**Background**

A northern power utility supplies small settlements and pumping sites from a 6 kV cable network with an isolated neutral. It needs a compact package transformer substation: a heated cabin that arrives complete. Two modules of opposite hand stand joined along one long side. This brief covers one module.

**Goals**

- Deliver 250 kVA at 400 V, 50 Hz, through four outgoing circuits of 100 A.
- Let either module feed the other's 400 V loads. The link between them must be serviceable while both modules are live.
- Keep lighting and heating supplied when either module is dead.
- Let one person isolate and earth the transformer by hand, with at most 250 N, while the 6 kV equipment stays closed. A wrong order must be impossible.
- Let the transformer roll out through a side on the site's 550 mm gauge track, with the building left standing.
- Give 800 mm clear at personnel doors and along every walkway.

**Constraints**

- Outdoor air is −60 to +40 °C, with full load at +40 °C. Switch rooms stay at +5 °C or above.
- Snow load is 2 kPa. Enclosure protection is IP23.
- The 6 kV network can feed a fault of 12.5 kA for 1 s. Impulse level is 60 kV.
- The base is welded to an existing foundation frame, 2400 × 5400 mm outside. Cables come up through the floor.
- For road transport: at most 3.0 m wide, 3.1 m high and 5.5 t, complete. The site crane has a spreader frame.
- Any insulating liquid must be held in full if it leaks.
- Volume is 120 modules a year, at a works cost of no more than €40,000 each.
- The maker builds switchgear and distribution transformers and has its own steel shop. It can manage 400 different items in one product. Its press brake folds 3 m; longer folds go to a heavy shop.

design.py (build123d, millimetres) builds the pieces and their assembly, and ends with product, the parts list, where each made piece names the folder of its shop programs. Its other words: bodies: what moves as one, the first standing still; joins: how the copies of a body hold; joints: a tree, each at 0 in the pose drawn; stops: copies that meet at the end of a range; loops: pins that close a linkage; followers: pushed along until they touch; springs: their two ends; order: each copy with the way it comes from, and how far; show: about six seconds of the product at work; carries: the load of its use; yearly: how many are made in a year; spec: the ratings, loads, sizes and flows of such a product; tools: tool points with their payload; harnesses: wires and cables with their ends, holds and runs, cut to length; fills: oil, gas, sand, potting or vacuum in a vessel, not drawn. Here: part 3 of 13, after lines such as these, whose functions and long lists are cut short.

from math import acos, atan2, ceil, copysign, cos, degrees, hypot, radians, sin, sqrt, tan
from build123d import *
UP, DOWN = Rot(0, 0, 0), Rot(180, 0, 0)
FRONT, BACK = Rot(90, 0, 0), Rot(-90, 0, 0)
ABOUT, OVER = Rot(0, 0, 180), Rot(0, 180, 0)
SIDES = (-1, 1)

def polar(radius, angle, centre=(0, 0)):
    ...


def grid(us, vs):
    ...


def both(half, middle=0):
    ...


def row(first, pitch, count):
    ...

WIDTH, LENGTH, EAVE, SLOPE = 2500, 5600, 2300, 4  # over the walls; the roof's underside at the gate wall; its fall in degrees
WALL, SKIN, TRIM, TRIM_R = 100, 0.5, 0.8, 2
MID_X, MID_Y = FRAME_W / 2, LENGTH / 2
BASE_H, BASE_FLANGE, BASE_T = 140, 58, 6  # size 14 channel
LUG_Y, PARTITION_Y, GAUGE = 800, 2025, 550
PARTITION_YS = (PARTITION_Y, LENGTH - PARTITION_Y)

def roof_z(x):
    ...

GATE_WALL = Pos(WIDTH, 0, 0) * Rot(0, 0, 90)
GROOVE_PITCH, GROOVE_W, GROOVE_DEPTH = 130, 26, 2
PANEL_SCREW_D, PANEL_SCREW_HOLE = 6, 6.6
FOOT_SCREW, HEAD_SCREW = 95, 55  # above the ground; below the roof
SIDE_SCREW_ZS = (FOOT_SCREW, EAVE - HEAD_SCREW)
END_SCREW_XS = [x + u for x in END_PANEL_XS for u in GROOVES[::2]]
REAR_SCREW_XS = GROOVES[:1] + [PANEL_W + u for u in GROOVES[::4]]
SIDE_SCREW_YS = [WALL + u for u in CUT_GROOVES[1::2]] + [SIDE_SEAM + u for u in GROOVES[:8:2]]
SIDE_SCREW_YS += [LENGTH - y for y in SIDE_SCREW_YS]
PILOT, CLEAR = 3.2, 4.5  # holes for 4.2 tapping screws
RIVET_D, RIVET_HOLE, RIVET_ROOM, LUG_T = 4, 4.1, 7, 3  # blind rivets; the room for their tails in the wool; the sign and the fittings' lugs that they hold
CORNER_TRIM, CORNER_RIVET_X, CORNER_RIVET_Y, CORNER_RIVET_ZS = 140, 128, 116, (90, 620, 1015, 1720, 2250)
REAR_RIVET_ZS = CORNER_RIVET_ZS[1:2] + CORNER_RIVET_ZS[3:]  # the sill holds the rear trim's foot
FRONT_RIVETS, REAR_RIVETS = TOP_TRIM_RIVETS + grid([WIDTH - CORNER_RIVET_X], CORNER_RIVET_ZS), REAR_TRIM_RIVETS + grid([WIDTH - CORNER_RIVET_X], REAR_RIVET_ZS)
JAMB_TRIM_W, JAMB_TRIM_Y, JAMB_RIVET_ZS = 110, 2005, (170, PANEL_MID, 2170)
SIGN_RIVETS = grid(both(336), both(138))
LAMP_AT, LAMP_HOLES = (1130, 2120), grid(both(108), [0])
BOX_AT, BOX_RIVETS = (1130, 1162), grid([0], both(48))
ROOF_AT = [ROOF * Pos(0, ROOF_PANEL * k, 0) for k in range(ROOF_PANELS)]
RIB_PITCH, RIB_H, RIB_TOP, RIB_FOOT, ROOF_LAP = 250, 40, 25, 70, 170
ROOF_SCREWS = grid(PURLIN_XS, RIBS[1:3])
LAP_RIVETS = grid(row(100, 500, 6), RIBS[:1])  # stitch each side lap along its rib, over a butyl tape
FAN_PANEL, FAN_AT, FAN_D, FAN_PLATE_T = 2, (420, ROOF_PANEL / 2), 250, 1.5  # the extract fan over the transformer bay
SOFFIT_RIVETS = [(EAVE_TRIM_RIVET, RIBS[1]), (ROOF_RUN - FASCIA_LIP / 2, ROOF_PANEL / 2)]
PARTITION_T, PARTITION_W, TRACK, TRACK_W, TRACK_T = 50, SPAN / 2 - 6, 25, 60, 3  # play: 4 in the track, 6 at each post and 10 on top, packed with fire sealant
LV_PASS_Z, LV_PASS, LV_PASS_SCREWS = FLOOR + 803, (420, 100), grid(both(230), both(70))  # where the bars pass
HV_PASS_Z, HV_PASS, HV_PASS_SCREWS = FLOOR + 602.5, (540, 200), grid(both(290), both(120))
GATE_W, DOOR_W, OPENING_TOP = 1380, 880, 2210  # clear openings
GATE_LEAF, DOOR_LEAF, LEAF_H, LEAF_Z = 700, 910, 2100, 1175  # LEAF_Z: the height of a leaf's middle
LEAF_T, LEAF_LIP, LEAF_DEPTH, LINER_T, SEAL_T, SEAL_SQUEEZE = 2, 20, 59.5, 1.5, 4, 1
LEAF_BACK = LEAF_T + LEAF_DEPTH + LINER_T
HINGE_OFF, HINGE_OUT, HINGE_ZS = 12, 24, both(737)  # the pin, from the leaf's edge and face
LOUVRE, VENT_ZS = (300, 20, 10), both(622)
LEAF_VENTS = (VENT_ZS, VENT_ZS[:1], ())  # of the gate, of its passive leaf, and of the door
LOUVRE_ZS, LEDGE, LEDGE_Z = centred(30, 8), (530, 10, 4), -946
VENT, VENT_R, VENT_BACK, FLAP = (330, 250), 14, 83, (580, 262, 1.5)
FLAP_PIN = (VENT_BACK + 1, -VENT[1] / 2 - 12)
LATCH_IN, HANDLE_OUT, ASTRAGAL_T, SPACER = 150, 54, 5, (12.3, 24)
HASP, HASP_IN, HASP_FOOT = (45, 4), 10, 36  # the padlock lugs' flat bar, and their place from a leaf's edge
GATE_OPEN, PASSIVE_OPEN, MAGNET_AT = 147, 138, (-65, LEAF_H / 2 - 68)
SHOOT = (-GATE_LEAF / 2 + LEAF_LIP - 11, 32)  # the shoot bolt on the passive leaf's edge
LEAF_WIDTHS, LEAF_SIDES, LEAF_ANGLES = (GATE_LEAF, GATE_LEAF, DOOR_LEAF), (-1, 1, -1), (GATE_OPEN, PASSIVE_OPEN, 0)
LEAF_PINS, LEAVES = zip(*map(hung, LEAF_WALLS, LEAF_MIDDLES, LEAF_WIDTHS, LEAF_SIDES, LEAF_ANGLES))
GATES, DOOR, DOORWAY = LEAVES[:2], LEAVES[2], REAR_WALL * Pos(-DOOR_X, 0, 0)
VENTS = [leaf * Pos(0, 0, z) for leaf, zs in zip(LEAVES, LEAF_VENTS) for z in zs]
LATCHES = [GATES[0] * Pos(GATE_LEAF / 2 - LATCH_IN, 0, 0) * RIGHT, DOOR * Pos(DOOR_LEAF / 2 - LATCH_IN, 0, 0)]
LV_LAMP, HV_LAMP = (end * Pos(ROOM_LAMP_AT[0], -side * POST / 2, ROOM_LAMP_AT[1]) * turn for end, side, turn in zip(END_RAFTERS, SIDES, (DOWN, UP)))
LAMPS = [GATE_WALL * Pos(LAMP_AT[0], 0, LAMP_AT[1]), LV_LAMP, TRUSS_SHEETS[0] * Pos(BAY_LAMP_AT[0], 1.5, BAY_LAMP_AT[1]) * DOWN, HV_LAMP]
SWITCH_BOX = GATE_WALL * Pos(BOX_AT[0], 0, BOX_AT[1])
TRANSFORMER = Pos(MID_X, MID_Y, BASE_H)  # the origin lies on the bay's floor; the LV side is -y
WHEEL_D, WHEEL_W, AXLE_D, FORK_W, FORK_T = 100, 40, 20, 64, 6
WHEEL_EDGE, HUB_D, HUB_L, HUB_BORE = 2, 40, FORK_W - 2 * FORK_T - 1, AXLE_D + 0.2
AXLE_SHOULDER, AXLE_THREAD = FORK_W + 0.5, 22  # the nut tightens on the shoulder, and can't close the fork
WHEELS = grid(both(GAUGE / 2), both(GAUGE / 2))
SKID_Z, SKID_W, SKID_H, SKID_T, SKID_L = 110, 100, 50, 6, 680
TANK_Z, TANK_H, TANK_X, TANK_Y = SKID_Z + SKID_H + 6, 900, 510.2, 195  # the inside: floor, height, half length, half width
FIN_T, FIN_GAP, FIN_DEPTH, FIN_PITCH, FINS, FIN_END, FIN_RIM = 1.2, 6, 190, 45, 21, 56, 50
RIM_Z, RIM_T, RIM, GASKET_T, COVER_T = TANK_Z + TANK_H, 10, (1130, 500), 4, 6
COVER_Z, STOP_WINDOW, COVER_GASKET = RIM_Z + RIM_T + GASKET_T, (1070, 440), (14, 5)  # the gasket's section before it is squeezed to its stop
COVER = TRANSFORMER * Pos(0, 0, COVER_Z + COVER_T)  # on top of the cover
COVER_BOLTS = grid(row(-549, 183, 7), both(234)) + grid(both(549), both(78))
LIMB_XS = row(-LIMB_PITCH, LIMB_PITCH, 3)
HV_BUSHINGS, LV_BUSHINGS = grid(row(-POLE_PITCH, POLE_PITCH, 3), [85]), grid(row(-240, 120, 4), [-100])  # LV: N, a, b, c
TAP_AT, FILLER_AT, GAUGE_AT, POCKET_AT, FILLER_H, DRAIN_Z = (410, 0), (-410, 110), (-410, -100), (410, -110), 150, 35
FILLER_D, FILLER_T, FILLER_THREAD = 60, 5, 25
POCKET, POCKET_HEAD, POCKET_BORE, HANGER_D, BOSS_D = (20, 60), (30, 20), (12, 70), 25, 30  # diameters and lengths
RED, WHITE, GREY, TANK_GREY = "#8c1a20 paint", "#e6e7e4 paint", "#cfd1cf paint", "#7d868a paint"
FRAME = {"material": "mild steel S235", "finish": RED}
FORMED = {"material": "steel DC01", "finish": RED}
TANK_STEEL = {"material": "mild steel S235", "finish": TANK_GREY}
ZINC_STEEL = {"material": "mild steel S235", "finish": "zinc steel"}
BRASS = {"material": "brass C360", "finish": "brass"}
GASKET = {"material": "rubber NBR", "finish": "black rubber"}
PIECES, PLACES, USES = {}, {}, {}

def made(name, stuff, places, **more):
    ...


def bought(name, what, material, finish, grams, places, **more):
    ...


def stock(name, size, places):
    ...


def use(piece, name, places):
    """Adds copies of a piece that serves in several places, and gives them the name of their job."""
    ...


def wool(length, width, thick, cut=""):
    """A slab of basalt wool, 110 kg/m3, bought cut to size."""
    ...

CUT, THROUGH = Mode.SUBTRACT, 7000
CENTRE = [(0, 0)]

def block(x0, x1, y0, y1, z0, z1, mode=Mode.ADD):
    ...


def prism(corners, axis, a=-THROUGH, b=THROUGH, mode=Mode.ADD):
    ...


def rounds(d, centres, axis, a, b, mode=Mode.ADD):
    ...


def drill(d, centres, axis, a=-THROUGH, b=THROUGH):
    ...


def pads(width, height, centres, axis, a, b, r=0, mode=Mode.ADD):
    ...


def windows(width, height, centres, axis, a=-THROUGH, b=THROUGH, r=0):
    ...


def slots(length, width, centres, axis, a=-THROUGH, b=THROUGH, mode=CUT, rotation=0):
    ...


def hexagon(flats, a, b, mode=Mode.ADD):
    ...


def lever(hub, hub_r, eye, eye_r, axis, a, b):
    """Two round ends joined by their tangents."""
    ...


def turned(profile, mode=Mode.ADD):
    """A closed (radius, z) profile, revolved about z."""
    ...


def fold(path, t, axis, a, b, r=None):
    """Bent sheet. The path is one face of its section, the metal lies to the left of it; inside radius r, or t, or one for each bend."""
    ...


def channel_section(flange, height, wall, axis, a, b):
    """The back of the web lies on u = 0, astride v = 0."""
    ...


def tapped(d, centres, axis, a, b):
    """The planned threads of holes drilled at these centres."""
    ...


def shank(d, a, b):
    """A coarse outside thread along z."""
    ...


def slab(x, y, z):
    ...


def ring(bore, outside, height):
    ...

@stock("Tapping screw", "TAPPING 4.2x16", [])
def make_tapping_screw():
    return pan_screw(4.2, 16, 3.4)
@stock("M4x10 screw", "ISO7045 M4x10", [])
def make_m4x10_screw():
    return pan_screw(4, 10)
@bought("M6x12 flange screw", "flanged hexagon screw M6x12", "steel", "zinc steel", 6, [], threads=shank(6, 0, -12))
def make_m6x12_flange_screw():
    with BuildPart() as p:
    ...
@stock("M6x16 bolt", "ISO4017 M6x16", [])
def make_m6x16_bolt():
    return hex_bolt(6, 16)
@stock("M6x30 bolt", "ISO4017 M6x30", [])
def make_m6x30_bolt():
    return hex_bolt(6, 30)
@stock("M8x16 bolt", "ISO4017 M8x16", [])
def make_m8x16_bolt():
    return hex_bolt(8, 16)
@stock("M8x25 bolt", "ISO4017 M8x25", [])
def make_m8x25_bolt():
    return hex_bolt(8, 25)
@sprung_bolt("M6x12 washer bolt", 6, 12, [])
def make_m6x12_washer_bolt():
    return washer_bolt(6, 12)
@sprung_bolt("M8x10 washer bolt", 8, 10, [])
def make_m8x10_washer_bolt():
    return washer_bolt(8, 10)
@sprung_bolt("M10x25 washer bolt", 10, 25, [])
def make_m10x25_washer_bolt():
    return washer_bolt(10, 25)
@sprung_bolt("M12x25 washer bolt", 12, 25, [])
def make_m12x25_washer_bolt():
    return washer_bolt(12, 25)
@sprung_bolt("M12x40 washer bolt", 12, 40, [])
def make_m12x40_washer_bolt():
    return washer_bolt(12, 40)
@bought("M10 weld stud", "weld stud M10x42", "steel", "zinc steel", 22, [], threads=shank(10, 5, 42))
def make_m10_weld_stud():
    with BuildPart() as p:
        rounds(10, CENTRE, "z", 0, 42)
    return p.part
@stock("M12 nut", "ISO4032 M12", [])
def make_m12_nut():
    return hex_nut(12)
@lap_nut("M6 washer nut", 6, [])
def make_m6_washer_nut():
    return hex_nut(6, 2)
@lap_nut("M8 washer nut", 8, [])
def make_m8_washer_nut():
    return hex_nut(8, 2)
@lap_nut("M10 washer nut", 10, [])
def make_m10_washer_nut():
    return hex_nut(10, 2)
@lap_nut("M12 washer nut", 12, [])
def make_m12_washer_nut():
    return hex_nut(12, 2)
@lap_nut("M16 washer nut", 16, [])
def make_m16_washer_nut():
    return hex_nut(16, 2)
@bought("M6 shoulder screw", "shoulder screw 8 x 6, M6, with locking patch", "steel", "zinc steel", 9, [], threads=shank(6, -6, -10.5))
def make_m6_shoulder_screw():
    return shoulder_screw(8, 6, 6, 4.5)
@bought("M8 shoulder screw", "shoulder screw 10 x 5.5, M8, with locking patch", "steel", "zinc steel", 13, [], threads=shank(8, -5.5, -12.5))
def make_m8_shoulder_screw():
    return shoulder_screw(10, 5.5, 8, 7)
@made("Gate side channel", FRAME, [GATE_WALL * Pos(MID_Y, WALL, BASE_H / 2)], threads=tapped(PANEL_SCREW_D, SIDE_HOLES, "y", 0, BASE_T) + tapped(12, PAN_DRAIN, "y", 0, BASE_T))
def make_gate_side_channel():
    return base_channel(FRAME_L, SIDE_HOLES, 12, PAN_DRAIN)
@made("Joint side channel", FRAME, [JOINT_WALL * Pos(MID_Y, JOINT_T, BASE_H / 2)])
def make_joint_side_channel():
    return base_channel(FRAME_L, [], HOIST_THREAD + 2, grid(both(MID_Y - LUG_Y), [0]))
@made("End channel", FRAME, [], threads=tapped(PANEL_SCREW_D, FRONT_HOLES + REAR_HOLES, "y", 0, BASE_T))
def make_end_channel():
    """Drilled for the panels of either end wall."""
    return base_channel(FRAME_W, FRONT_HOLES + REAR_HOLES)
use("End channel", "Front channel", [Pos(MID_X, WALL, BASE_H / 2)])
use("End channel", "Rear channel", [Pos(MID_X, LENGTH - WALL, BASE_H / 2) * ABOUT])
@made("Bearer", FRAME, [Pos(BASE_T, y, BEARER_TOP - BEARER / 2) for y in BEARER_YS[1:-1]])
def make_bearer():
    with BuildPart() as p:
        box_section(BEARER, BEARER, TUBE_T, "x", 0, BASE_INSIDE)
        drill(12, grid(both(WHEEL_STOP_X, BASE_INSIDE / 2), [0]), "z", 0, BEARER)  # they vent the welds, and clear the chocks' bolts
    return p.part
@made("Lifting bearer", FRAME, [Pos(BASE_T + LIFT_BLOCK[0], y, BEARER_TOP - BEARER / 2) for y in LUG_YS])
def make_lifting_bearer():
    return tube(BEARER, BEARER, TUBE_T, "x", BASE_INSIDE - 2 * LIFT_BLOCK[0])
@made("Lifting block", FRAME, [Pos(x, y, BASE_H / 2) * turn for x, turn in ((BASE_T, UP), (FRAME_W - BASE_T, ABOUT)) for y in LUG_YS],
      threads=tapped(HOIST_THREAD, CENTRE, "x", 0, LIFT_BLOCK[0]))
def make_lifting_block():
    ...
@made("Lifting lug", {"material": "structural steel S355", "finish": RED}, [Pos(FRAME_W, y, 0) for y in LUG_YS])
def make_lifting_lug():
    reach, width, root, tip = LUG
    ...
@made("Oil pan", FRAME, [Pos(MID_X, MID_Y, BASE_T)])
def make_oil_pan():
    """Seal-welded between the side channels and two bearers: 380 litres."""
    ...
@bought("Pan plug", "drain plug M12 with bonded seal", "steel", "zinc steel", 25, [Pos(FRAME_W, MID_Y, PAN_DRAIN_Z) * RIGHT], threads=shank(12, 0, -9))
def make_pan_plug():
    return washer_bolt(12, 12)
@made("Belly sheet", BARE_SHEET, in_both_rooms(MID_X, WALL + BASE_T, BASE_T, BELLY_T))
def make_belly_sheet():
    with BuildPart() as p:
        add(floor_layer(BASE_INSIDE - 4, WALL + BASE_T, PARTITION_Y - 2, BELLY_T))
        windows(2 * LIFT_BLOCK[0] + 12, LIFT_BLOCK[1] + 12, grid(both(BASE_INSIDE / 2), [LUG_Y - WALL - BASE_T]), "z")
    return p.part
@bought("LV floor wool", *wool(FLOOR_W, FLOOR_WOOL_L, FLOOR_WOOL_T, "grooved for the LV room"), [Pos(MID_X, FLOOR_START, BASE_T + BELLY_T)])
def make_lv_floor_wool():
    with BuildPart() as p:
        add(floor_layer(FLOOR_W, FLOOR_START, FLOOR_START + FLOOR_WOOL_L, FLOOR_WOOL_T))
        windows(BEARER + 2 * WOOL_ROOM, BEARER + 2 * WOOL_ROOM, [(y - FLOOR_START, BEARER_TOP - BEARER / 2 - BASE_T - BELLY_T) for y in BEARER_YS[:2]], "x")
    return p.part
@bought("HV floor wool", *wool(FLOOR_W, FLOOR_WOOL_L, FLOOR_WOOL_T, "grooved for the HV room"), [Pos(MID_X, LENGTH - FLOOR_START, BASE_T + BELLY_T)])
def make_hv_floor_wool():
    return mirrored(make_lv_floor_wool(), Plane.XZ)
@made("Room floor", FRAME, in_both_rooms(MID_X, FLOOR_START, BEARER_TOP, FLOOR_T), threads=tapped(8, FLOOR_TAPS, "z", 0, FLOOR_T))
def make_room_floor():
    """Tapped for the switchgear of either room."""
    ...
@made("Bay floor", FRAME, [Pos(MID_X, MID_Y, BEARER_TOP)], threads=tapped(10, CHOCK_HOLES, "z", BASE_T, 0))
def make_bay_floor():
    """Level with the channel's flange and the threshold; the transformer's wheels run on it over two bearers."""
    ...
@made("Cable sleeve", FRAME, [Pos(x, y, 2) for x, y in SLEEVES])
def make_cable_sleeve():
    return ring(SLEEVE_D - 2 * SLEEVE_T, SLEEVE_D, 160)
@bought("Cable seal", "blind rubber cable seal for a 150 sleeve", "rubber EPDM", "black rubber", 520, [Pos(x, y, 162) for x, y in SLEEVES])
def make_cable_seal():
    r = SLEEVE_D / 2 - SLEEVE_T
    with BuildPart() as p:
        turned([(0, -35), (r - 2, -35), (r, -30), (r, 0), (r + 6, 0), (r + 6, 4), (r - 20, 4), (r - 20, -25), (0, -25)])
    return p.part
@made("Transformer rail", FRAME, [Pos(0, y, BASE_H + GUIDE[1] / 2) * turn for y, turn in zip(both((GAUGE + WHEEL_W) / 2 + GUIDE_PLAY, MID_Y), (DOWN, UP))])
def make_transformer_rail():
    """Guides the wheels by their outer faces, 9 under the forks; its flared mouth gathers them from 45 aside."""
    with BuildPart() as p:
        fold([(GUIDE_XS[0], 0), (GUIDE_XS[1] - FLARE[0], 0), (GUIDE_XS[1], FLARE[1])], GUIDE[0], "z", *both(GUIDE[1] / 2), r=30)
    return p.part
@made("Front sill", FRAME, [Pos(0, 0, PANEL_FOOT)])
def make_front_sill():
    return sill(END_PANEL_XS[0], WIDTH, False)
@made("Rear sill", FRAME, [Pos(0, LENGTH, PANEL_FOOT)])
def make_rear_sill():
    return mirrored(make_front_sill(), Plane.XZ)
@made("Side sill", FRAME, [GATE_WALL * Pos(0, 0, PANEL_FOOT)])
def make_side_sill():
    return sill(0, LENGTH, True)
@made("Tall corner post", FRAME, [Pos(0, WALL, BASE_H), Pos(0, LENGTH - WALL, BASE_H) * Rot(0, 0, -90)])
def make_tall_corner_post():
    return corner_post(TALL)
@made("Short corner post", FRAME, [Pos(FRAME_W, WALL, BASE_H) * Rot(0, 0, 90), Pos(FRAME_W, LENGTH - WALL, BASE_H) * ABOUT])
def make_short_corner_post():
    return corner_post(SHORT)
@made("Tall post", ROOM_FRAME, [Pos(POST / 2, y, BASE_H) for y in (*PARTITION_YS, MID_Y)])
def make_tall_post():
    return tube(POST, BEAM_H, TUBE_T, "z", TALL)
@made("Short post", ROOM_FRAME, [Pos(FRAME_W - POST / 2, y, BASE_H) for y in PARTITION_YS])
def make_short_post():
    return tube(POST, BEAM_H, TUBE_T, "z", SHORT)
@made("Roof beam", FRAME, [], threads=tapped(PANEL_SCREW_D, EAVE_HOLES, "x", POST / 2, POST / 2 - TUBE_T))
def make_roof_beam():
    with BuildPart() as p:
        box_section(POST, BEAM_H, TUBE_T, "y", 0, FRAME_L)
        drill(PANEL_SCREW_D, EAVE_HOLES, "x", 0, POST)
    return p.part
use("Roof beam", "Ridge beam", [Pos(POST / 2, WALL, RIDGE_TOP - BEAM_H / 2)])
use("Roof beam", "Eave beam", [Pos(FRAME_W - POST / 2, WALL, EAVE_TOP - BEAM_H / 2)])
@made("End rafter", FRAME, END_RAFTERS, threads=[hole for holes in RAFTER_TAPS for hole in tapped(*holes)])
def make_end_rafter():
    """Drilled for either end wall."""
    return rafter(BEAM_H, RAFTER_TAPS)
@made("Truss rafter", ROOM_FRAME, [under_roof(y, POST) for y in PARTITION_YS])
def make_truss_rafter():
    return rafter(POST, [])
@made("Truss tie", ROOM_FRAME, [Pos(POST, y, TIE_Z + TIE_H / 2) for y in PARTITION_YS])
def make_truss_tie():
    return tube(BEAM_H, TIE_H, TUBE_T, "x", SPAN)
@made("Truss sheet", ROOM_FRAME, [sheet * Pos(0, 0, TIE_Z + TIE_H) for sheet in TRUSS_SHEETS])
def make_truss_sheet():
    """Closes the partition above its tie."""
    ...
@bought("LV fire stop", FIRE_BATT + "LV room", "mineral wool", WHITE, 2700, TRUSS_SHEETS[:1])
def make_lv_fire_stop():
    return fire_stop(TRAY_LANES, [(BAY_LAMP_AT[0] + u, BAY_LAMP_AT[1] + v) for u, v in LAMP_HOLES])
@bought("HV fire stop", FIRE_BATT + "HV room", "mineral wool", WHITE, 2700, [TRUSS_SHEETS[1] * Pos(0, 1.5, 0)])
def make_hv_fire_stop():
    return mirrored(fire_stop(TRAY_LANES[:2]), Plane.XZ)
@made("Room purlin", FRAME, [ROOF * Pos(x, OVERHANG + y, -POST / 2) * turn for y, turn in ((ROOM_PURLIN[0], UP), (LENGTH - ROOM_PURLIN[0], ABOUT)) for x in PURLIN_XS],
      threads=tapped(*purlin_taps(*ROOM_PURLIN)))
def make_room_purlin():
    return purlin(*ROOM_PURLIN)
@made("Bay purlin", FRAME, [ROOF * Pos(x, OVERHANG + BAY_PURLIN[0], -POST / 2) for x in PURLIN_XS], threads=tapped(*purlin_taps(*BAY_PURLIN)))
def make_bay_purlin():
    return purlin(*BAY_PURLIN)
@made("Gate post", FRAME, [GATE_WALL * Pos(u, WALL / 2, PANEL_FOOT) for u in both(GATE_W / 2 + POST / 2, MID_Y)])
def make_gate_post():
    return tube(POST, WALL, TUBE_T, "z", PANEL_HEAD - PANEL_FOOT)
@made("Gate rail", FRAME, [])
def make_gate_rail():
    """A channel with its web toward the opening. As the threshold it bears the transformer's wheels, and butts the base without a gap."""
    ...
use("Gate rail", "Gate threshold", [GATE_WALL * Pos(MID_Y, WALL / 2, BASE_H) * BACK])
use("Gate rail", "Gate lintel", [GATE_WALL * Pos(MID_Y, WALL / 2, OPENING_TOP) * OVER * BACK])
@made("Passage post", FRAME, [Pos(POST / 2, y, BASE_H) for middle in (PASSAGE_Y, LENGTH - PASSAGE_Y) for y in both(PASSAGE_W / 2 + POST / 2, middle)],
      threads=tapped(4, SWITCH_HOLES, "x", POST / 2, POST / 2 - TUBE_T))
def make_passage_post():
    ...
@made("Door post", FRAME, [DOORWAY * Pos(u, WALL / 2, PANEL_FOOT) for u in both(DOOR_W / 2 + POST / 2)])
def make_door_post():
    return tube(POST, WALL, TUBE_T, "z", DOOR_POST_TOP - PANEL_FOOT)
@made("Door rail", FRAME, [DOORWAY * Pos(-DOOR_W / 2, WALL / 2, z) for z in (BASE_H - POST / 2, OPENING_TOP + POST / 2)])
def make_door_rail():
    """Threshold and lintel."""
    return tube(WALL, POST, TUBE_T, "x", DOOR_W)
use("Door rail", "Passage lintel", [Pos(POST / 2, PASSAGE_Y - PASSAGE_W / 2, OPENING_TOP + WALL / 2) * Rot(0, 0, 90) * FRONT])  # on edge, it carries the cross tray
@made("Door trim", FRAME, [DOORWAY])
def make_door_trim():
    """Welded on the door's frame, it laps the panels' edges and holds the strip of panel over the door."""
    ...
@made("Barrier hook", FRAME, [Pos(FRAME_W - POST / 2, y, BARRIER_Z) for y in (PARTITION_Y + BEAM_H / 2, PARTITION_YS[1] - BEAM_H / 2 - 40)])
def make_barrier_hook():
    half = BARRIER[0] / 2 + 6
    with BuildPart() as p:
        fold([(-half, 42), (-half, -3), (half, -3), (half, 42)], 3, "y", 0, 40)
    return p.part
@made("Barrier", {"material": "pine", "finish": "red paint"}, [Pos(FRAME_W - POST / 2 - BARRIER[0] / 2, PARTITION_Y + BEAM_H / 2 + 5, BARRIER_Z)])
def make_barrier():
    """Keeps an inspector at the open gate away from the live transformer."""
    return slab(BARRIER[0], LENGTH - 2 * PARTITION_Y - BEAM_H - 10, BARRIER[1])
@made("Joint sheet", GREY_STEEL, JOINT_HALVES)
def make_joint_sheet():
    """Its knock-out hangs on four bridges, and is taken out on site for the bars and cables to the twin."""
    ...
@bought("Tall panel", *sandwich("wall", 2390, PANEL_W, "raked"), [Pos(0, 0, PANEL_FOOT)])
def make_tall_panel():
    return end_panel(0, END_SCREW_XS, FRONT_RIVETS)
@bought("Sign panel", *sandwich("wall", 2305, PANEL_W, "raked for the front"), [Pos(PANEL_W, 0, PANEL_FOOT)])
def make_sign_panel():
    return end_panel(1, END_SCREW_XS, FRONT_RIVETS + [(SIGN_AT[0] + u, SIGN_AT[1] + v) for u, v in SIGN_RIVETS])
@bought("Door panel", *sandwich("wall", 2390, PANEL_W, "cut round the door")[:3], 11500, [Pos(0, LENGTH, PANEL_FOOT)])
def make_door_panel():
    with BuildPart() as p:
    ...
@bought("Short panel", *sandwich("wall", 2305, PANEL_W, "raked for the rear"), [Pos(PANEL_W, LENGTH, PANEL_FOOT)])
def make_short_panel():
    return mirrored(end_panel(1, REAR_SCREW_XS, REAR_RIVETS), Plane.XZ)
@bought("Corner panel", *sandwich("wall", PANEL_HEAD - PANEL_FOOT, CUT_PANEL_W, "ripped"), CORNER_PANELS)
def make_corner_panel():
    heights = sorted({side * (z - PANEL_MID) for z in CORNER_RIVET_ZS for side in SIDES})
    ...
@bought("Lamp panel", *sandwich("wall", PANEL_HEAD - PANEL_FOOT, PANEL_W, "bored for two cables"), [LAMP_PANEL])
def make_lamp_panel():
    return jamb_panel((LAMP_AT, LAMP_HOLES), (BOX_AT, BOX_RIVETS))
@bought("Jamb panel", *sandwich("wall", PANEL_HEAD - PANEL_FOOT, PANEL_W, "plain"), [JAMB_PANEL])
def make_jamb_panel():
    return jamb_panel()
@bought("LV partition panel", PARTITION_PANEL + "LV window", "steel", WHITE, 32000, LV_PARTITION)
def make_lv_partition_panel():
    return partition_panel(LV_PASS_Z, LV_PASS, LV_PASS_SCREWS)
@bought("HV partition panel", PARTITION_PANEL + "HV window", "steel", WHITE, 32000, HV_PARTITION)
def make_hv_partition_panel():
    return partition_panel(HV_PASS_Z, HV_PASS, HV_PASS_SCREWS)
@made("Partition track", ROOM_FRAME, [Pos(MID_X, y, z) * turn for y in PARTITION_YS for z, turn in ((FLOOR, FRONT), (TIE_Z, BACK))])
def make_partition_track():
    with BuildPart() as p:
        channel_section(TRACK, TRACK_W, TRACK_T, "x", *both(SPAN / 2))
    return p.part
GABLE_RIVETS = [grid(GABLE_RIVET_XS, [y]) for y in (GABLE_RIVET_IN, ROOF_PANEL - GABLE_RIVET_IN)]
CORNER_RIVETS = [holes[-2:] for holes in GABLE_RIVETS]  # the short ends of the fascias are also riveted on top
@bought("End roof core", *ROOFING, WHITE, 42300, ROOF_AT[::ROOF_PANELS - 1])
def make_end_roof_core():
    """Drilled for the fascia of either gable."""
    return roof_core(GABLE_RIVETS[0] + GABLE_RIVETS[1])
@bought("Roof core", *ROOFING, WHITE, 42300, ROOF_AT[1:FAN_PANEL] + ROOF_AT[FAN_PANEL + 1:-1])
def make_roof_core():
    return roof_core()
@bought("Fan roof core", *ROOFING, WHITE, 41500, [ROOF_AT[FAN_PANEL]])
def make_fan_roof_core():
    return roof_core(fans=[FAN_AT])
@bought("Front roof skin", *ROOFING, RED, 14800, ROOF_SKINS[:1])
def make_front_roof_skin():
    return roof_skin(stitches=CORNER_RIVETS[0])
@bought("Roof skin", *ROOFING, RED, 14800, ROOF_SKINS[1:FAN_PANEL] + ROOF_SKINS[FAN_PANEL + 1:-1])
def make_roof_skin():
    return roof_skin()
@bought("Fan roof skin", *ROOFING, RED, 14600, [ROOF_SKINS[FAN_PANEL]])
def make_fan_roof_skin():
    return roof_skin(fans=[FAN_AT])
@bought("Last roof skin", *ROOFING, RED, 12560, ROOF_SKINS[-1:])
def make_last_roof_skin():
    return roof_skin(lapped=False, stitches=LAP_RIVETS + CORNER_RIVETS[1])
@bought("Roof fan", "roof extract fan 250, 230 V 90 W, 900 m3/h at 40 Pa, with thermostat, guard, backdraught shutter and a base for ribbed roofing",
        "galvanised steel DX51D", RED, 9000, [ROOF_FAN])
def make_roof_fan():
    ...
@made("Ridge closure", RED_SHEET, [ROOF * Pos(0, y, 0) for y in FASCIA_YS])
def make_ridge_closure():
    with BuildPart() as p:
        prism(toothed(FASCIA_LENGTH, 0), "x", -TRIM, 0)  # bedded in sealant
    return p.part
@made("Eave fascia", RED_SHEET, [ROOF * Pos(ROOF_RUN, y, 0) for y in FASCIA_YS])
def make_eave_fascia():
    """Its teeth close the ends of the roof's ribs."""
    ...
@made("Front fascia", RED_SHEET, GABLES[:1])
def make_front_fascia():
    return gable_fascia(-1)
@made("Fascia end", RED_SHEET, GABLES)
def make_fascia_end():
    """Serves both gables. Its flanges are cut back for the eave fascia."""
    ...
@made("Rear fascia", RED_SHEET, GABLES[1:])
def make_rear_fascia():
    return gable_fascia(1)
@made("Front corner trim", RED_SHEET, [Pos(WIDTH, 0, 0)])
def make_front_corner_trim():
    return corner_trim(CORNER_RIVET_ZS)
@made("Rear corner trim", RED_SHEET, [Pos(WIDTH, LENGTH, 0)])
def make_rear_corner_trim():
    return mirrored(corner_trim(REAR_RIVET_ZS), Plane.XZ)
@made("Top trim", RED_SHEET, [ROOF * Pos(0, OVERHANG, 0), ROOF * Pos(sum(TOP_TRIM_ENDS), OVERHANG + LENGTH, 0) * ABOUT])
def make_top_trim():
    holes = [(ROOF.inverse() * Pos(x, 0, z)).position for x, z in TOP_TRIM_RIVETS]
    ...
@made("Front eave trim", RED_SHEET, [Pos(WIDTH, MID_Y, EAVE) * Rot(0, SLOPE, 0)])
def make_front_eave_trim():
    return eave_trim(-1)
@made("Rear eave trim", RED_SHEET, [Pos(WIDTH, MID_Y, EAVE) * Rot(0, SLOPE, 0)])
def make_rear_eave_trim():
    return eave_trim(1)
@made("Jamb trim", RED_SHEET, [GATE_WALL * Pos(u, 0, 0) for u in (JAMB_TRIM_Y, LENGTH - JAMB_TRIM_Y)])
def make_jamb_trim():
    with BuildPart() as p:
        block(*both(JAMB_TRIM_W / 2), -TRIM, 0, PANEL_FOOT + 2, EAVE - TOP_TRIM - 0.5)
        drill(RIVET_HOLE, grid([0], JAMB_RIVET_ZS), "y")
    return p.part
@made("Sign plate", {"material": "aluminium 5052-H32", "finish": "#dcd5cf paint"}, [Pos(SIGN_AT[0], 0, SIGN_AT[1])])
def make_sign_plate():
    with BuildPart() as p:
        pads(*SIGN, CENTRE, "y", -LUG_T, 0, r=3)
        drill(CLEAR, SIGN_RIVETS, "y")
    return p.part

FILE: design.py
BULKHEAD = "oval caged bulkhead lamp 230 V 60 W IP54"


def capsule(length, radius, foot, height, mode=Mode.ADD):
    """A dome on an oval plan that rises along -y from foot to height."""
    with BuildPart(mode=Mode.PRIVATE) as dome:
        slots(length, 2 * radius, CENTRE, "y", -height, -foot, Mode.ADD)
        fillet(dome.edges().group_by(Axis.Y)[0], radius - 3)
    add(dome.part, mode=mode)


@bought("Lamp body", BULKHEAD, "PA6", "white plastic", 300, LAMPS)
def make_lamp_body():
    with BuildPart() as p:
        capsule(180, 52, 40, 130)
        capsule(172, 48, 39, 126, CUT)
        windows(40, 60, grid(both(22), both(32)), "y", -140, -46)  # leaves three hoops and a spine
        windows(60, 60, grid(both(76), both(32)), "y", -140, -46)
        slots(184, 106, CENTRE, "y", -42, 0, Mode.ADD)
        rounds(26, [(-18, 0)], "x", -102, -85)  # cable entry
        pads(230, 20, CENTRE, "y", -LUG_T, 0, r=8)
        pads(14, 118, CENTRE, "y", -56, -8, r=3)  # the cage's hinge and catch
        slots(172, 96, CENTRE, "y", -57, -42)
        drill(CLEAR, LAMP_HOLES, "y")
    return p.part


@bought("Lamp glass", BULKHEAD, "glass", "clear", 350, LAMPS)
def make_lamp_glass():
    with BuildPart() as p:
        capsule(160, 42, 42, 118)
        capsule(154, 39, 41, 115, CUT)
    return p.part


@bought("Switch box", "surface switch box 85 x 85 x 48, 230 V 10 A IP54", "ABS", "#b5b5ad plastic", 130, [SWITCH_BOX])
def make_switch_box():
    with BuildPart() as p:
        pads(82, 82, CENTRE, "y", -38, 0, r=8)
        pads(85, 85, CENTRE, "y", -48, -38, r=9)
        fillet(p.edges().group_by(Axis.Y)[0], 3)
        pads(36, 44, CENTRE, "y", -52, -48, r=3)
        pads(16, 108, CENTRE, "y", -LUG_T, 0, r=6)
        drill(RIVET_HOLE, BOX_RIVETS, "y")
    return p.part


def panel_screw(d, length):
    with BuildPart() as p:
        turned([(0, -length), (d / 2 - 0.8, -length), (d / 2, 2 - length), (d / 2, 0), (9.5, 0), (9.5, 1.5), (5.5, 3), (0, 3)])
        hexagon(8, 3, 8)
    return p.part


def cladding_screw(name, length, finish, places):
    """Its hole is drilled and tapped in the welded frame, through the panel where that lies."""
    return bought(name, f"panel screw M{PANEL_SCREW_D}x{length} with bonded washer 19", "steel", finish, length / 4.4, places, threads=shank(PANEL_SCREW_D, 50 - length, -length))


@cladding_screw("Wall screw", 120, "zinc steel",
                [Pos(x, y, z) * turn for y, turn, xs in ((GROOVE_DEPTH, FRONT, END_SCREW_XS), (LENGTH - GROOVE_DEPTH, BACK, REAR_SCREW_XS))
                 for x in xs for z in (FOOT_SCREW, roof_z(x) - HEAD_SCREW)] + [GATE_WALL * Pos(u, GROOVE_DEPTH, z) * FRONT for u, z in grid(SIDE_SCREW_YS, SIDE_SCREW_ZS)])
def make_wall_screw():
    return panel_screw(PANEL_SCREW_D, 120)


@cladding_screw("Roof screw", 160, RED, [place * Pos(x, y, WALL + RIB_H + FAN_PLATE_T * (k == FAN_PANEL and x < FAN_AT[0])) for k, place in enumerate(ROOF_AT) for x, y in ROOF_SCREWS])
def make_roof_screw():
    return panel_screw(PANEL_SCREW_D, 160)


@bought("Partition screw", "panel screw M6x60 with bonded washer 19", "steel", "zinc steel", 17,
        [Pos(MID_X + u, y + side * PARTITION_T / 2, z + v) * Rot(-90 * side, 0, 0)
         for y, side, z, holes in zip(PARTITION_YS, SIDES, (LV_PASS_Z, HV_PASS_Z), (LV_PASS_SCREWS, HV_PASS_SCREWS)) for u, v in holes], threads=shank(6, -30, -60))
def make_partition_screw():
    return panel_screw(6, 60)


def blind_rivet(grip):
    """ISO 15973, as set."""
    r = RIVET_D / 2
    with BuildPart() as p:
        with BuildSketch(Plane.XZ):
            with BuildLine():
                RadiusArc((1.1, 1.3), (2 * r, 0), 7)
                Polyline((2 * r, 0), (r, 0), (r, -grip), (r + 1, -grip), (r, -grip - 4), (0, -grip - 4), (0, -grip - 1), (1.1, -grip - 1), (1.1, 1.3))
            make_face()
        revolve(axis=Axis.Z)
    return p.part


def rivets(name, length, places):
    return bought(name, f"sealed blind rivet {RIVET_D} x {length}", "aluminium", "aluminium", 1, places, set=True)


@rivets("Trim rivet", 6,
        [Pos(x, y, z) * turn for y, turn, holes in ((-TRIM, FRONT, FRONT_RIVETS), (LENGTH + TRIM, BACK, REAR_RIVETS)) for x, z in holes]
        + [GATE_WALL * Pos(u, -TRIM, z) * FRONT
           for u, z in grid([CORNER_RIVET_Y], CORNER_RIVET_ZS) + grid([LENGTH - CORNER_RIVET_Y], REAR_RIVET_ZS) + grid(both(MID_Y - JAMB_TRIM_Y, MID_Y), JAMB_RIVET_ZS)]
        + [place * Pos(x, y, -TRIM) * DOWN for place in ROOF_AT for x, y in SOFFIT_RIVETS]
        + [place * Pos(x, y, -TRIM) * DOWN for place, holes in zip((ROOF_AT[0], ROOF_AT[-1]), GABLE_RIVETS) for x, y in holes]
        + [place * Pos(x, y, WALL + TRIM) for place, holes in zip((ROOF_AT[0], ROOF_AT[-1]), CORNER_RIVETS) for x, y in holes])
def make_trim_rivet():
    return blind_rivet(TRIM + SKIN)


use("Trim rivet", "Lap rivet", [place * Pos(x, y, WALL + RIB_H + SKIN) for place in ROOF_AT[1:] for x, y in LAP_RIVETS])


@rivets("Fitting rivet", 8, [])
def make_fitting_rivet():
    return blind_rivet(LUG_T + SKIN)

use("Fitting rivet", "Outside rivet", [fitting * Pos(u, -LUG_T, v) * FRONT
                                       for fitting, holes in ((LAMPS[0], LAMP_HOLES), (SWITCH_BOX, BOX_RIVETS), (*PLACES["Sign plate"], SIGN_RIVETS)) for u, v in holes])
use("M4x10 screw", "Lamp screw", [lamp * Pos(u, -LUG_T, v) * FRONT for lamp in (LV_LAMP, HV_LAMP) for u, v in LAMP_HOLES])
use("Tapping screw", "Bay lamp screw", [LAMPS[2] * Pos(u, -LUG_T, v) * FRONT for u, v in LAMP_HOLES])


# ======================================================================== gate and doors: each leaf about the middle of its outer face
def leaf_box(width):
    return width - 2 * LEAF_LIP, LEAF_H - 2 * LEAF_LIP


def latch_hole(width):
    return [(width / 2 - LATCH_IN, 0)]


def leaf_skin(width, latch, vents):
    length, rise, hood = LOUVRE
    with BuildPart() as p:
        pads(width, LEAF_H, CENTRE, "y", 0, LEAF_T)
        for y, mode in ((0, Mode.ADD), (LEAF_T, CUT)) if vents else ():
            with Locations(*[Pos(0, y, z + v - rise / 2) * ABOUT for z, v in grid(vents, LOUVRE_ZS)]):
                Wedge(length, hood, rise, hood, 0, length - hood, 0, align=(Align.CENTER, Align.MIN, Align.MIN), mode=mode)
        drill(12.3, latch_hole(width) if latch else [], "y")
    return p.part


def leaf_openings(width, latch, vents):
    drill(12.3, latch_hole(width) if latch else [], "y")
    if vents:
        windows(VENT[0] + 0.4, VENT[1] + 0.4, grid([0], vents), "y", r=VENT_R)


def leaf_wool(width, latch, vents):
    with BuildPart() as p:
        pads(*(size - 6 * LINER_T for size in leaf_box(width)), CENTRE, "y", 0, LEAF_DEPTH)
        leaf_openings(width, latch, vents)
    return p.part


def leaf_liner(width, latch, vents):
    """A tray that is welded behind the skin, and makes a box of the leaf."""
    (u, v), corner = (size / 2 for size in leaf_box(width)), 4 * LINER_T
    with BuildPart() as p:
        fold([(u, LEAF_T), (u, LEAF_BACK), (-u, LEAF_BACK), (-u, LEAF_T)], LINER_T, "z", *both(v - corner), 2 * LINER_T)
        fold([(LEAF_T, -v), (LEAF_BACK, -v), (LEAF_BACK, v), (LEAF_T, v)], LINER_T, "x", *both(u - corner), 2 * LINER_T)
        leaf_openings(width, latch, vents)
    return p.part


def door_seal(width):
    with BuildPart() as p:
        pads(width + 26, OPENING_TOP - BASE_H + 26, CENTRE, "y", -SEAL_T - SEAL_SQUEEZE, 0)
        windows(width + 2, OPENING_TOP - BASE_H + 2, CENTRE, "y")
    return p.part


ACTIVE_LEAF, PASSIVE_LEAF, PLAIN_LEAF = zip(LEAF_WIDTHS, (True, False, True), LEAF_VENTS)  # each one's width, latch and vents


@made("Gate skin", FORMED, [GATES[0]])
def make_gate_skin():
    return leaf_skin(*ACTIVE_LEAF)


@made("Passive gate skin", FORMED, [GATES[1]])
def make_passive_gate_skin():
    return leaf_skin(*PASSIVE_LEAF)


@made("Door skin", FRAME, [DOOR])
def make_door_skin():
    return leaf_skin(*PLAIN_LEAF)


@bought("Gate wool", *wool(*leaf_box(GATE_LEAF), LEAF_DEPTH, "with two windows"), [GATES[0] * Pos(0, LEAF_T, 0)])
def make_gate_wool():
    return leaf_wool(*ACTIVE_LEAF)


@bought("Passive gate wool", *wool(*leaf_box(GATE_LEAF), LEAF_DEPTH, "with one window"), [GATES[1] * Pos(0, LEAF_T, 0)])
def make_passive_gate_wool():
    return leaf_wool(*PASSIVE_LEAF)


@bought("Door wool", *wool(*leaf_box(DOOR_LEAF), LEAF_DEPTH), [DOOR * Pos(0, LEAF_T, 0)])
def make_door_wool():
    return leaf_wool(*PLAIN_LEAF)


@made("Gate liner", FRAME, [GATES[0]])
def make_gate_liner():
    return leaf_liner(*ACTIVE_LEAF)


@made("Passive gate liner", FRAME, [GATES[1]])
def make_passive_gate_liner():
    return leaf_liner(*PASSIVE_LEAF)


@made("Door liner", FRAME, [DOOR])
def make_door_liner():
    return leaf_liner(*PLAIN_LEAF)


@made("Drip ledge", FRAME, [leaf * Pos(-LEDGE[0] / 2, LEAF_BACK, LEDGE_Z - LEDGE[2]) for leaf in GATES])
def make_drip_ledge():
    """Throws what runs down from the lower vent onto the threshold, clear of the leaf's back."""
    return slab(*LEDGE)


@made("Astragal", FRAME, [GATES[1] * Pos(-GATE_LEAF / 2 - 40, LEAF_BACK, LEAF_LIP + 5 - LEAF_H / 2)])
def make_astragal():
    """The active leaf shuts on it, and the latch turns behind it."""
    return slab(80, ASTRAGAL_T, LEAF_H - 2 * LEAF_LIP - 10)


@made("Vent duct", FRAME, VENTS)
def make_vent_duct():
    """Lines an opening through the leaf; its seam is on top."""
    u, v, seam = VENT[0] / 2, VENT[1] / 2, 0.25
    with BuildPart() as p:
        fold([(-seam, v), (-u, v), (-u, -v), (u, -v), (u, v), (seam, v)], LINER_T, "y", LEAF_T, VENT_BACK, VENT_R - LINER_T)
    return p.part


@made("Vent mesh", FRAME, VENTS)
def make_vent_mesh():
    with BuildPart() as p:
        pads(VENT[0] - 6, VENT[1] - 6, CENTRE, "y", LEAF_T, LEAF_T + 1, r=VENT_R - 3)
        windows(8, 108, grid(row(-143, 11, 27), both(57)), "y")  # keeps fingers and animals out
    return p.part


@made("Winter flap", FRAME, VENTS)
def make_winter_flap():
    with BuildPart() as p:
        fold([(VENT_BACK + 15, FLAP[1] / 2), (VENT_BACK, FLAP[1] / 2), (VENT_BACK, -FLAP[1] / 2)], FLAP[2], "x", *both(FLAP[0] / 2))
    return p.part


FLAP_HINGE, GATE_HINGE = "weld-on torque hinge 120, 4 Nm, opens 90 degrees", "weld-on gate hinge 26 x 160"
SHOOT_BOLT = "weld-on shoot bolt 12 x 25 stroke with detent"


@bought("Flap hinge", FLAP_HINGE, "steel", RED, 70, [vent * Pos(0, *FLAP_PIN) for vent in VENTS])
def make_flap_hinge():
    with BuildPart() as p:
        prism([(-18, 12), (-18, 10), (-6, 10), (-4, 0), (-2, 0), (-3, 12)], "x", -60, 60)
        rounds(10, CENTRE, "x", -60, 60)
        drill(11, CENTRE, "x", -30, 30)
        rounds(5, CENTRE, "x", -60, 60)
    return p.part


@bought("Flap hinge leaf", FLAP_HINGE, "steel", RED, 50, [vent * Pos(0, *FLAP_PIN) for vent in VENTS])
def make_flap_hinge_leaf():
    with BuildPart() as p:
        rounds(10, CENTRE, "x", -29.9, 29.9)
        block(-29.9, 29.9, 0.5, 2.5, 0, 32)
        drill(5.1, CENTRE, "x")
    return p.part


@bought("Hinge pin", GATE_HINGE, "steel", RED, 480, [pin * Pos(0, 0, z) for pin in LEAF_PINS for z in HINGE_ZS])
def make_hinge_pin():
    with BuildPart() as p:
        turned([(0, -80), (13, -80), (13, 0), (7, 0), (7, 58), (5, 60), (0, 60)])
        block(-4, 4, 0, HINGE_OUT + LEAF_T + SEAL_T, -80, -1)
    return p.part


@bought("Hinge eye", GATE_HINGE, "steel", RED, 480, [pin * Rot(0, 0, side * angle) * Pos(0, 0, z + 40) * (OVER if side > 0 else UP)
                                                      for pin, side, angle in zip(LEAF_PINS, LEAF_SIDES, LEAF_ANGLES) for z in HINGE_ZS])
def make_hinge_eye():
    with BuildPart() as p:
        rounds(26, CENTRE, "z", -40, 40)
        prism([(6, -2), (34, HINGE_OUT - 7), (62, HINGE_OUT - 7), (62, HINGE_OUT), (32, HINGE_OUT), (2, 5)], "z", -39, 39)
        drill(14.2, CENTRE, "z")
    return p.part


@bought("Gate seal", "EPDM door seal 12 x 5, 6.9 m", "rubber EPDM", "black rubber", 250, [GATE_WALL * Pos(MID_Y, 0, LEAF_Z)])
def make_gate_seal():
    return door_seal(GATE_W)


@bought("Door seal", "EPDM door seal 12 x 5, 5.9 m", "rubber EPDM", "black rubber", 210, [DOORWAY * Pos(0, 0, LEAF_Z)])
def make_door_seal():
    return door_seal(DOOR_W)


TONGUE_Y = LEAF_BACK + ASTRAGAL_T + 0.3
SPINDLE_D, SPINDLE_HEAD, SPINDLE_FLATS, SPINDLE_END, SPINDLE_TAP = 12, (22, 10), 9, TONGUE_Y + 4.5, 14.5


@made("Latch spindle", FRAME, [latch * BACK for latch in LATCHES], threads=tapped(6, CENTRE, "z", SPINDLE_END, SPINDLE_END - SPINDLE_TAP))
def make_latch_spindle():
    with BuildPart() as p:
        rounds(SPINDLE_HEAD[0], CENTRE, "z", -SPINDLE_HEAD[1], 0)
        rounds(SPINDLE_D, CENTRE, "z", 0, SPINDLE_END)
        windows(14, 4, grid([0], both(SPINDLE_FLATS / 2 + 2)), "z", TONGUE_Y, SPINDLE_END)  # two flats drive the tongue
        drill(6, CENTRE, "z", SPINDLE_END - SPINDLE_TAP - 2, SPINDLE_END)
    return p.part


@made("Latch handle", FRAME, LATCHES)
def make_latch_handle():
    with BuildPart() as p:
        pads(100, HANDLE_OUT - 10, [(0, -HANDLE_OUT / 2 - 5)], "z", -3, 3, r=4)
    return p.part


@made("Latch spacer", BRASS, [latch * Pos(0, LEAF_BACK, 0) * BACK for latch in LATCHES])
def make_latch_spacer():
    return ring(*SPACER, TONGUE_Y - LEAF_BACK - 0.5)


@stock("Latch spring", "DIN137 M12", [latch * Pos(0, TONGUE_Y - 0.5, 0) * BACK for latch in LATCHES])
def make_latch_spring():
    return ring(13, 24, 0.5)


@made("Latch tongue", ZINC_STEEL, [LATCHES[0] * Pos(0, TONGUE_Y, 0)])
def make_latch_tongue():
    with BuildPart() as p:
        lever((0, 0), 18, (LATCH_IN + 15, 0), 12, "y", 0, 5)
        windows(12.2, 9.2, CENTRE, "y", r=1)
    return p.part


@made("Door tongue", ZINC_STEEL, [LATCHES[1] * Pos(0, TONGUE_Y, 0)])
def make_door_tongue():
    """Cranked, to turn behind the door post"""
    crank = LEAF_T + SEAL_T + WALL + 0.3 - TONGUE_Y
    with BuildPart() as p:
        fold([(-18, 0), (40, 0), (40 + crank, crank), (LATCH_IN + 25, crank)], 5, "z", -18, 18)
        fillet(p.edges().filter_by(Axis.Y).group_by(Axis.X)[-1], 12)
        windows(12.2, 9.2, CENTRE, "y", r=1)
    return p.part


use("M6x12 flange screw", "Latch screw", [latch * Pos(0, TONGUE_Y + 5, 0) * BACK for latch in LATCHES])


HASP_TURNS = [UP if side < 0 else OVER for side in LEAF_SIDES]
HASPS = [leaf * turn * Pos(width / 2 - HASP_IN, 0, 0) for leaf, turn, width in zip(LEAVES, HASP_TURNS, LEAF_WIDTHS)]

HASPS += [hasp * Pos(2 * HASP_IN, LEAF_T + SEAL_T, 0) * OVER for hasp in HASPS[2:]]  # on the post beside the door


@made("Padlock lug", FRAME, HASPS)
def make_padlock_lug():
    """On a leaf that is folded right back it meets the wall."""
    with BuildPart() as p:
        fold([(0, -HANDLE_OUT), (0, 0), (-HASP_FOOT, 0)], HASP[1], "z", *both(HASP[0] / 2), r=6)
        drill(18, [(20 - HANDLE_OUT, 0)], "x")
    return p.part


@bought("Shoot bolt case", SHOOT_BOLT, "steel", RED, 160, [GATES[1] * Pos(*SHOOT, LEAF_LIP - LEAF_H / 2)])
def make_shoot_bolt_case():
    with BuildPart() as p:
        block(-9, 11, -12, 12, 5, 150)
        drill(12.2, CENTRE, "z")
        block(-10, 0, -3.2, 3.2, 82, 113, CUT)
    return p.part


@bought("Shoot bolt", SHOOT_BOLT, "steel", "zinc steel", 130, [GATES[1] * Pos(*SHOOT, LEAF_LIP - LEAF_H / 2)])
def make_shoot_bolt():
    with BuildPart() as p:
        turned([(0, 0), (4, 0), (6, 4), (6, 145), (0, 145)])
        rounds(6, [(0, 110)], "x", -24, 0)
    return p.part


@made("Warning plate", {"material": "aluminium 5052-H32", "finish": "#d8b21c paint"}, [leaf * Pos(0, 0, -168) for leaf in (GATES[0], DOOR)])
def make_warning_plate():
    with BuildPart() as p:
        prism([polar(90, angle) for angle in (90, 210, 330)], "y", -2, 0)
        fillet(p.edges().filter_by(Axis.Y), 3)
    return p.part


@bought("Alarm magnet", "self-adhesive door contact magnet 50 x 14 x 12", "ABS", "white plastic", 20, [leaf * Pos(MAGNET_AT[0], LEAF_BACK, MAGNET_AT[1]) for leaf in LEAVES])
def make_alarm_magnet():
    with BuildPart() as p:
        pads(50, 14, CENTRE, "y", 0, 12, r=2)
    return p.part


# ======================================================================== transformer
PRESSBOARD = {"material": "laminated pressboard", "finish": "#b98a4e card"}
PAPER = {"material": "insulation winding", "finish": "#c9a063 card"}
WINDING = {"material": "aluminium winding", "finish": "#8a4a2a varnish"}
STOP_Z = SKID_Z + 28


def on_cover(centres, z=0, turn=UP):
    return [COVER * Pos(x, y, z) * turn for x, y in centres]


def on_limbs(*heights):
    return [TRANSFORMER * Pos(x, 0, z) for z in heights for x in LIMB_XS]


@made("Tank floor", TANK_STEEL, [TRANSFORMER * Pos(0, 0, SKID_Z + SKID_H)])
def make_tank_floor():
    with BuildPart() as p:
        pads(1050, 420, CENTRE, "z", 0, TANK_Z - SKID_Z - SKID_H, r=8)
    return p.part


@made("Finned wall", {"material": "steel DC01", "finish": TANK_GREY}, [TRANSFORMER * turn * Pos(-TANK_X, TANK_Y, TANK_Z) for turn in (UP, ABOUT)])
def make_finned_wall():
    """The fins give off the losses, and flex as the oil swells."""
    fins = grid(row(FIN_END + FIN_T + FIN_GAP / 2, FIN_PITCH, FINS), [TANK_H / 2])
    with BuildPart() as p:
        block(0, 2 * TANK_X, 0, FIN_T, 0, TANK_H)
        pads(FIN_GAP + 2 * FIN_T, TANK_H - 2 * FIN_RIM, fins, "y", 0, FIN_T + FIN_DEPTH)
        windows(FIN_GAP, TANK_H - 2 * (FIN_RIM + FIN_T), fins, "y", 0, FIN_DEPTH)
    return p.part


def tank_end(holes):
    with BuildPart() as p:
        block(0, 4, *both(TANK_Y + 6), 0, TANK_H)
        drill(22, holes, "x")
    return p.part


@made("Tank end", TANK_STEEL, [TRANSFORMER * ABOUT * Pos(TANK_X, 0, TANK_Z)])
def make_tank_end():
    return tank_end([])


@made("Drain end", TANK_STEEL, [TRANSFORMER * Pos(TANK_X, 0, TANK_Z)])
def make_drain_end():
    return tank_end([(0, DRAIN_Z)])


@made("Tank rim", TANK_STEEL, [TRANSFORMER * Pos(0, 0, RIM_Z)], threads=tapped(10, COVER_BOLTS, "z", RIM_T, 0))
def make_tank_rim():
    with BuildPart() as p:
        pads(*RIM, CENTRE, "z", 0, RIM_T, r=12)
        windows(2 * TANK_X, 2 * TANK_Y, CENTRE, "z", r=5)
        drill(10, COVER_BOLTS, "z")
    return p.part


@made("Gasket stop", TANK_STEEL, [TRANSFORMER * Pos(0, 0, RIM_Z + RIM_T)])
def make_gasket_stop():
    """The cover's bolts pull down on steel, and keep their tension; the cover rises 0.2 between them."""
    with BuildPart() as p:
        pads(*RIM, CENTRE, "z", 0, GASKET_T, r=12)
        windows(*STOP_WINDOW, CENTRE, "z", r=25)
        drill(11, COVER_BOLTS, "z")
    return p.part


@made("Cover gasket", GASKET, [TRANSFORMER * Pos(0, 0, RIM_Z + RIM_T)])
def make_cover_gasket():
    """Lies inside the stop, and is squeezed by a fifth."""
    width, t = COVER_GASKET
    with BuildPart() as p:
        pads(*[size - 2 for size in STOP_WINDOW], CENTRE, "z", 0, t, r=24)
        windows(*[size - 2 - 2 * width for size in STOP_WINDOW], CENTRE, "z", r=24 - width)
    return p.part


@made("Tank cover", TANK_STEEL, [COVER])
def make_tank_cover():
    with BuildPart() as p:
        pads(*RIM, CENTRE, "z", -COVER_T, 0, r=12)
        drill(11, COVER_BOLTS, "z")
        drill(74, HV_BUSHINGS, "z")  # tank hole 24/250
        drill(45, LV_BUSHINGS, "z")  # tank hole 1/630
        drill(FILLER_D - 2 * FILLER_T, [FILLER_AT], "z")
        drill(30.5, [TAP_AT, GAUGE_AT], "z")
        drill(POCKET[0] + 0.5, [POCKET_AT], "z")
    return p.part


use("M10x25 washer bolt", "Cover bolt", on_cover(COVER_BOLTS))


SKID_HOLES = grid(both(GAUGE / 2), [STOP_Z - SKID_Z])


@made("Skid", TANK_STEEL, [TRANSFORMER * turn * Pos(GAUGE / 2, 0, SKID_Z) * Rot(0, 0, 90) * FRONT for turn in (ABOUT, UP)],
      threads=tapped(10, SKID_HOLES, "z", SKID_W / 2, SKID_W / 2 - SKID_T))
def make_skid():
    with BuildPart() as p:
        channel_section(SKID_H, SKID_W, SKID_T, "x", *both(SKID_L / 2))
        drill(10, SKID_HOLES, "z", 0, SKID_W)
    return p.part


@made("Wheel fork", TANK_STEEL, [TRANSFORMER * Pos(x, y, WHEEL_D / 2) for x, y in WHEELS])
def make_wheel_fork():
    half, top = FORK_W / 2, SKID_Z - WHEEL_D / 2
    with BuildPart() as p:
        fold([(half, -25), (half, top), (-half, top), (-half, -25)], FORK_T, "x", -35, 35, r=8)
        drill(AXLE_D + 0.5, CENTRE, "y")
    return p.part


@made("Wheel", {"material": "mild steel S235", "finish": "black paint"}, [TRANSFORMER * Pos(x, y, WHEEL_D / 2) * FRONT for x, y in WHEELS])
def make_wheel():
    with BuildPart() as p:
        rounds(WHEEL_D, CENTRE, "z", *both(WHEEL_W / 2))
        chamfer(p.edges().filter_by(GeomType.CIRCLE), WHEEL_EDGE)
        rounds(HUB_D, CENTRE, "z", *both(HUB_L / 2))
        drill(HUB_BORE, CENTRE, "z")
    return p.part


AXLES = [TRANSFORMER * Pos(x, y - FORK_W / 2, WHEEL_D / 2) * FRONT for x, y in WHEELS]


@bought("Axle", f"shoulder screw {AXLE_D} x {AXLE_SHOULDER}, M16", "steel", "zinc steel", 250, AXLES, threads=shank(16, -AXLE_SHOULDER, -AXLE_SHOULDER - AXLE_THREAD))
def make_axle():
    with BuildPart() as p:
        rounds(1.5 * AXLE_D, CENTRE, "z", 0, 14)
        rounds(AXLE_D, CENTRE, "z", -AXLE_SHOULDER, 0)
        rounds(16, CENTRE, "z", -AXLE_SHOULDER - AXLE_THREAD, 0)
        hexagon(AXLE_D / 2, 7, 14, CUT)
    return p.part


use("M16 washer nut", "Axle nut", [axle * Pos(0, 0, -AXLE_SHOULDER) * DOWN for axle in AXLES])


WHEEL_STOPS = [TRANSFORMER * turn * Pos(GAUGE / 2 + SKID_W / 2, GAUGE / 2, 0) for turn in (ABOUT, UP)]
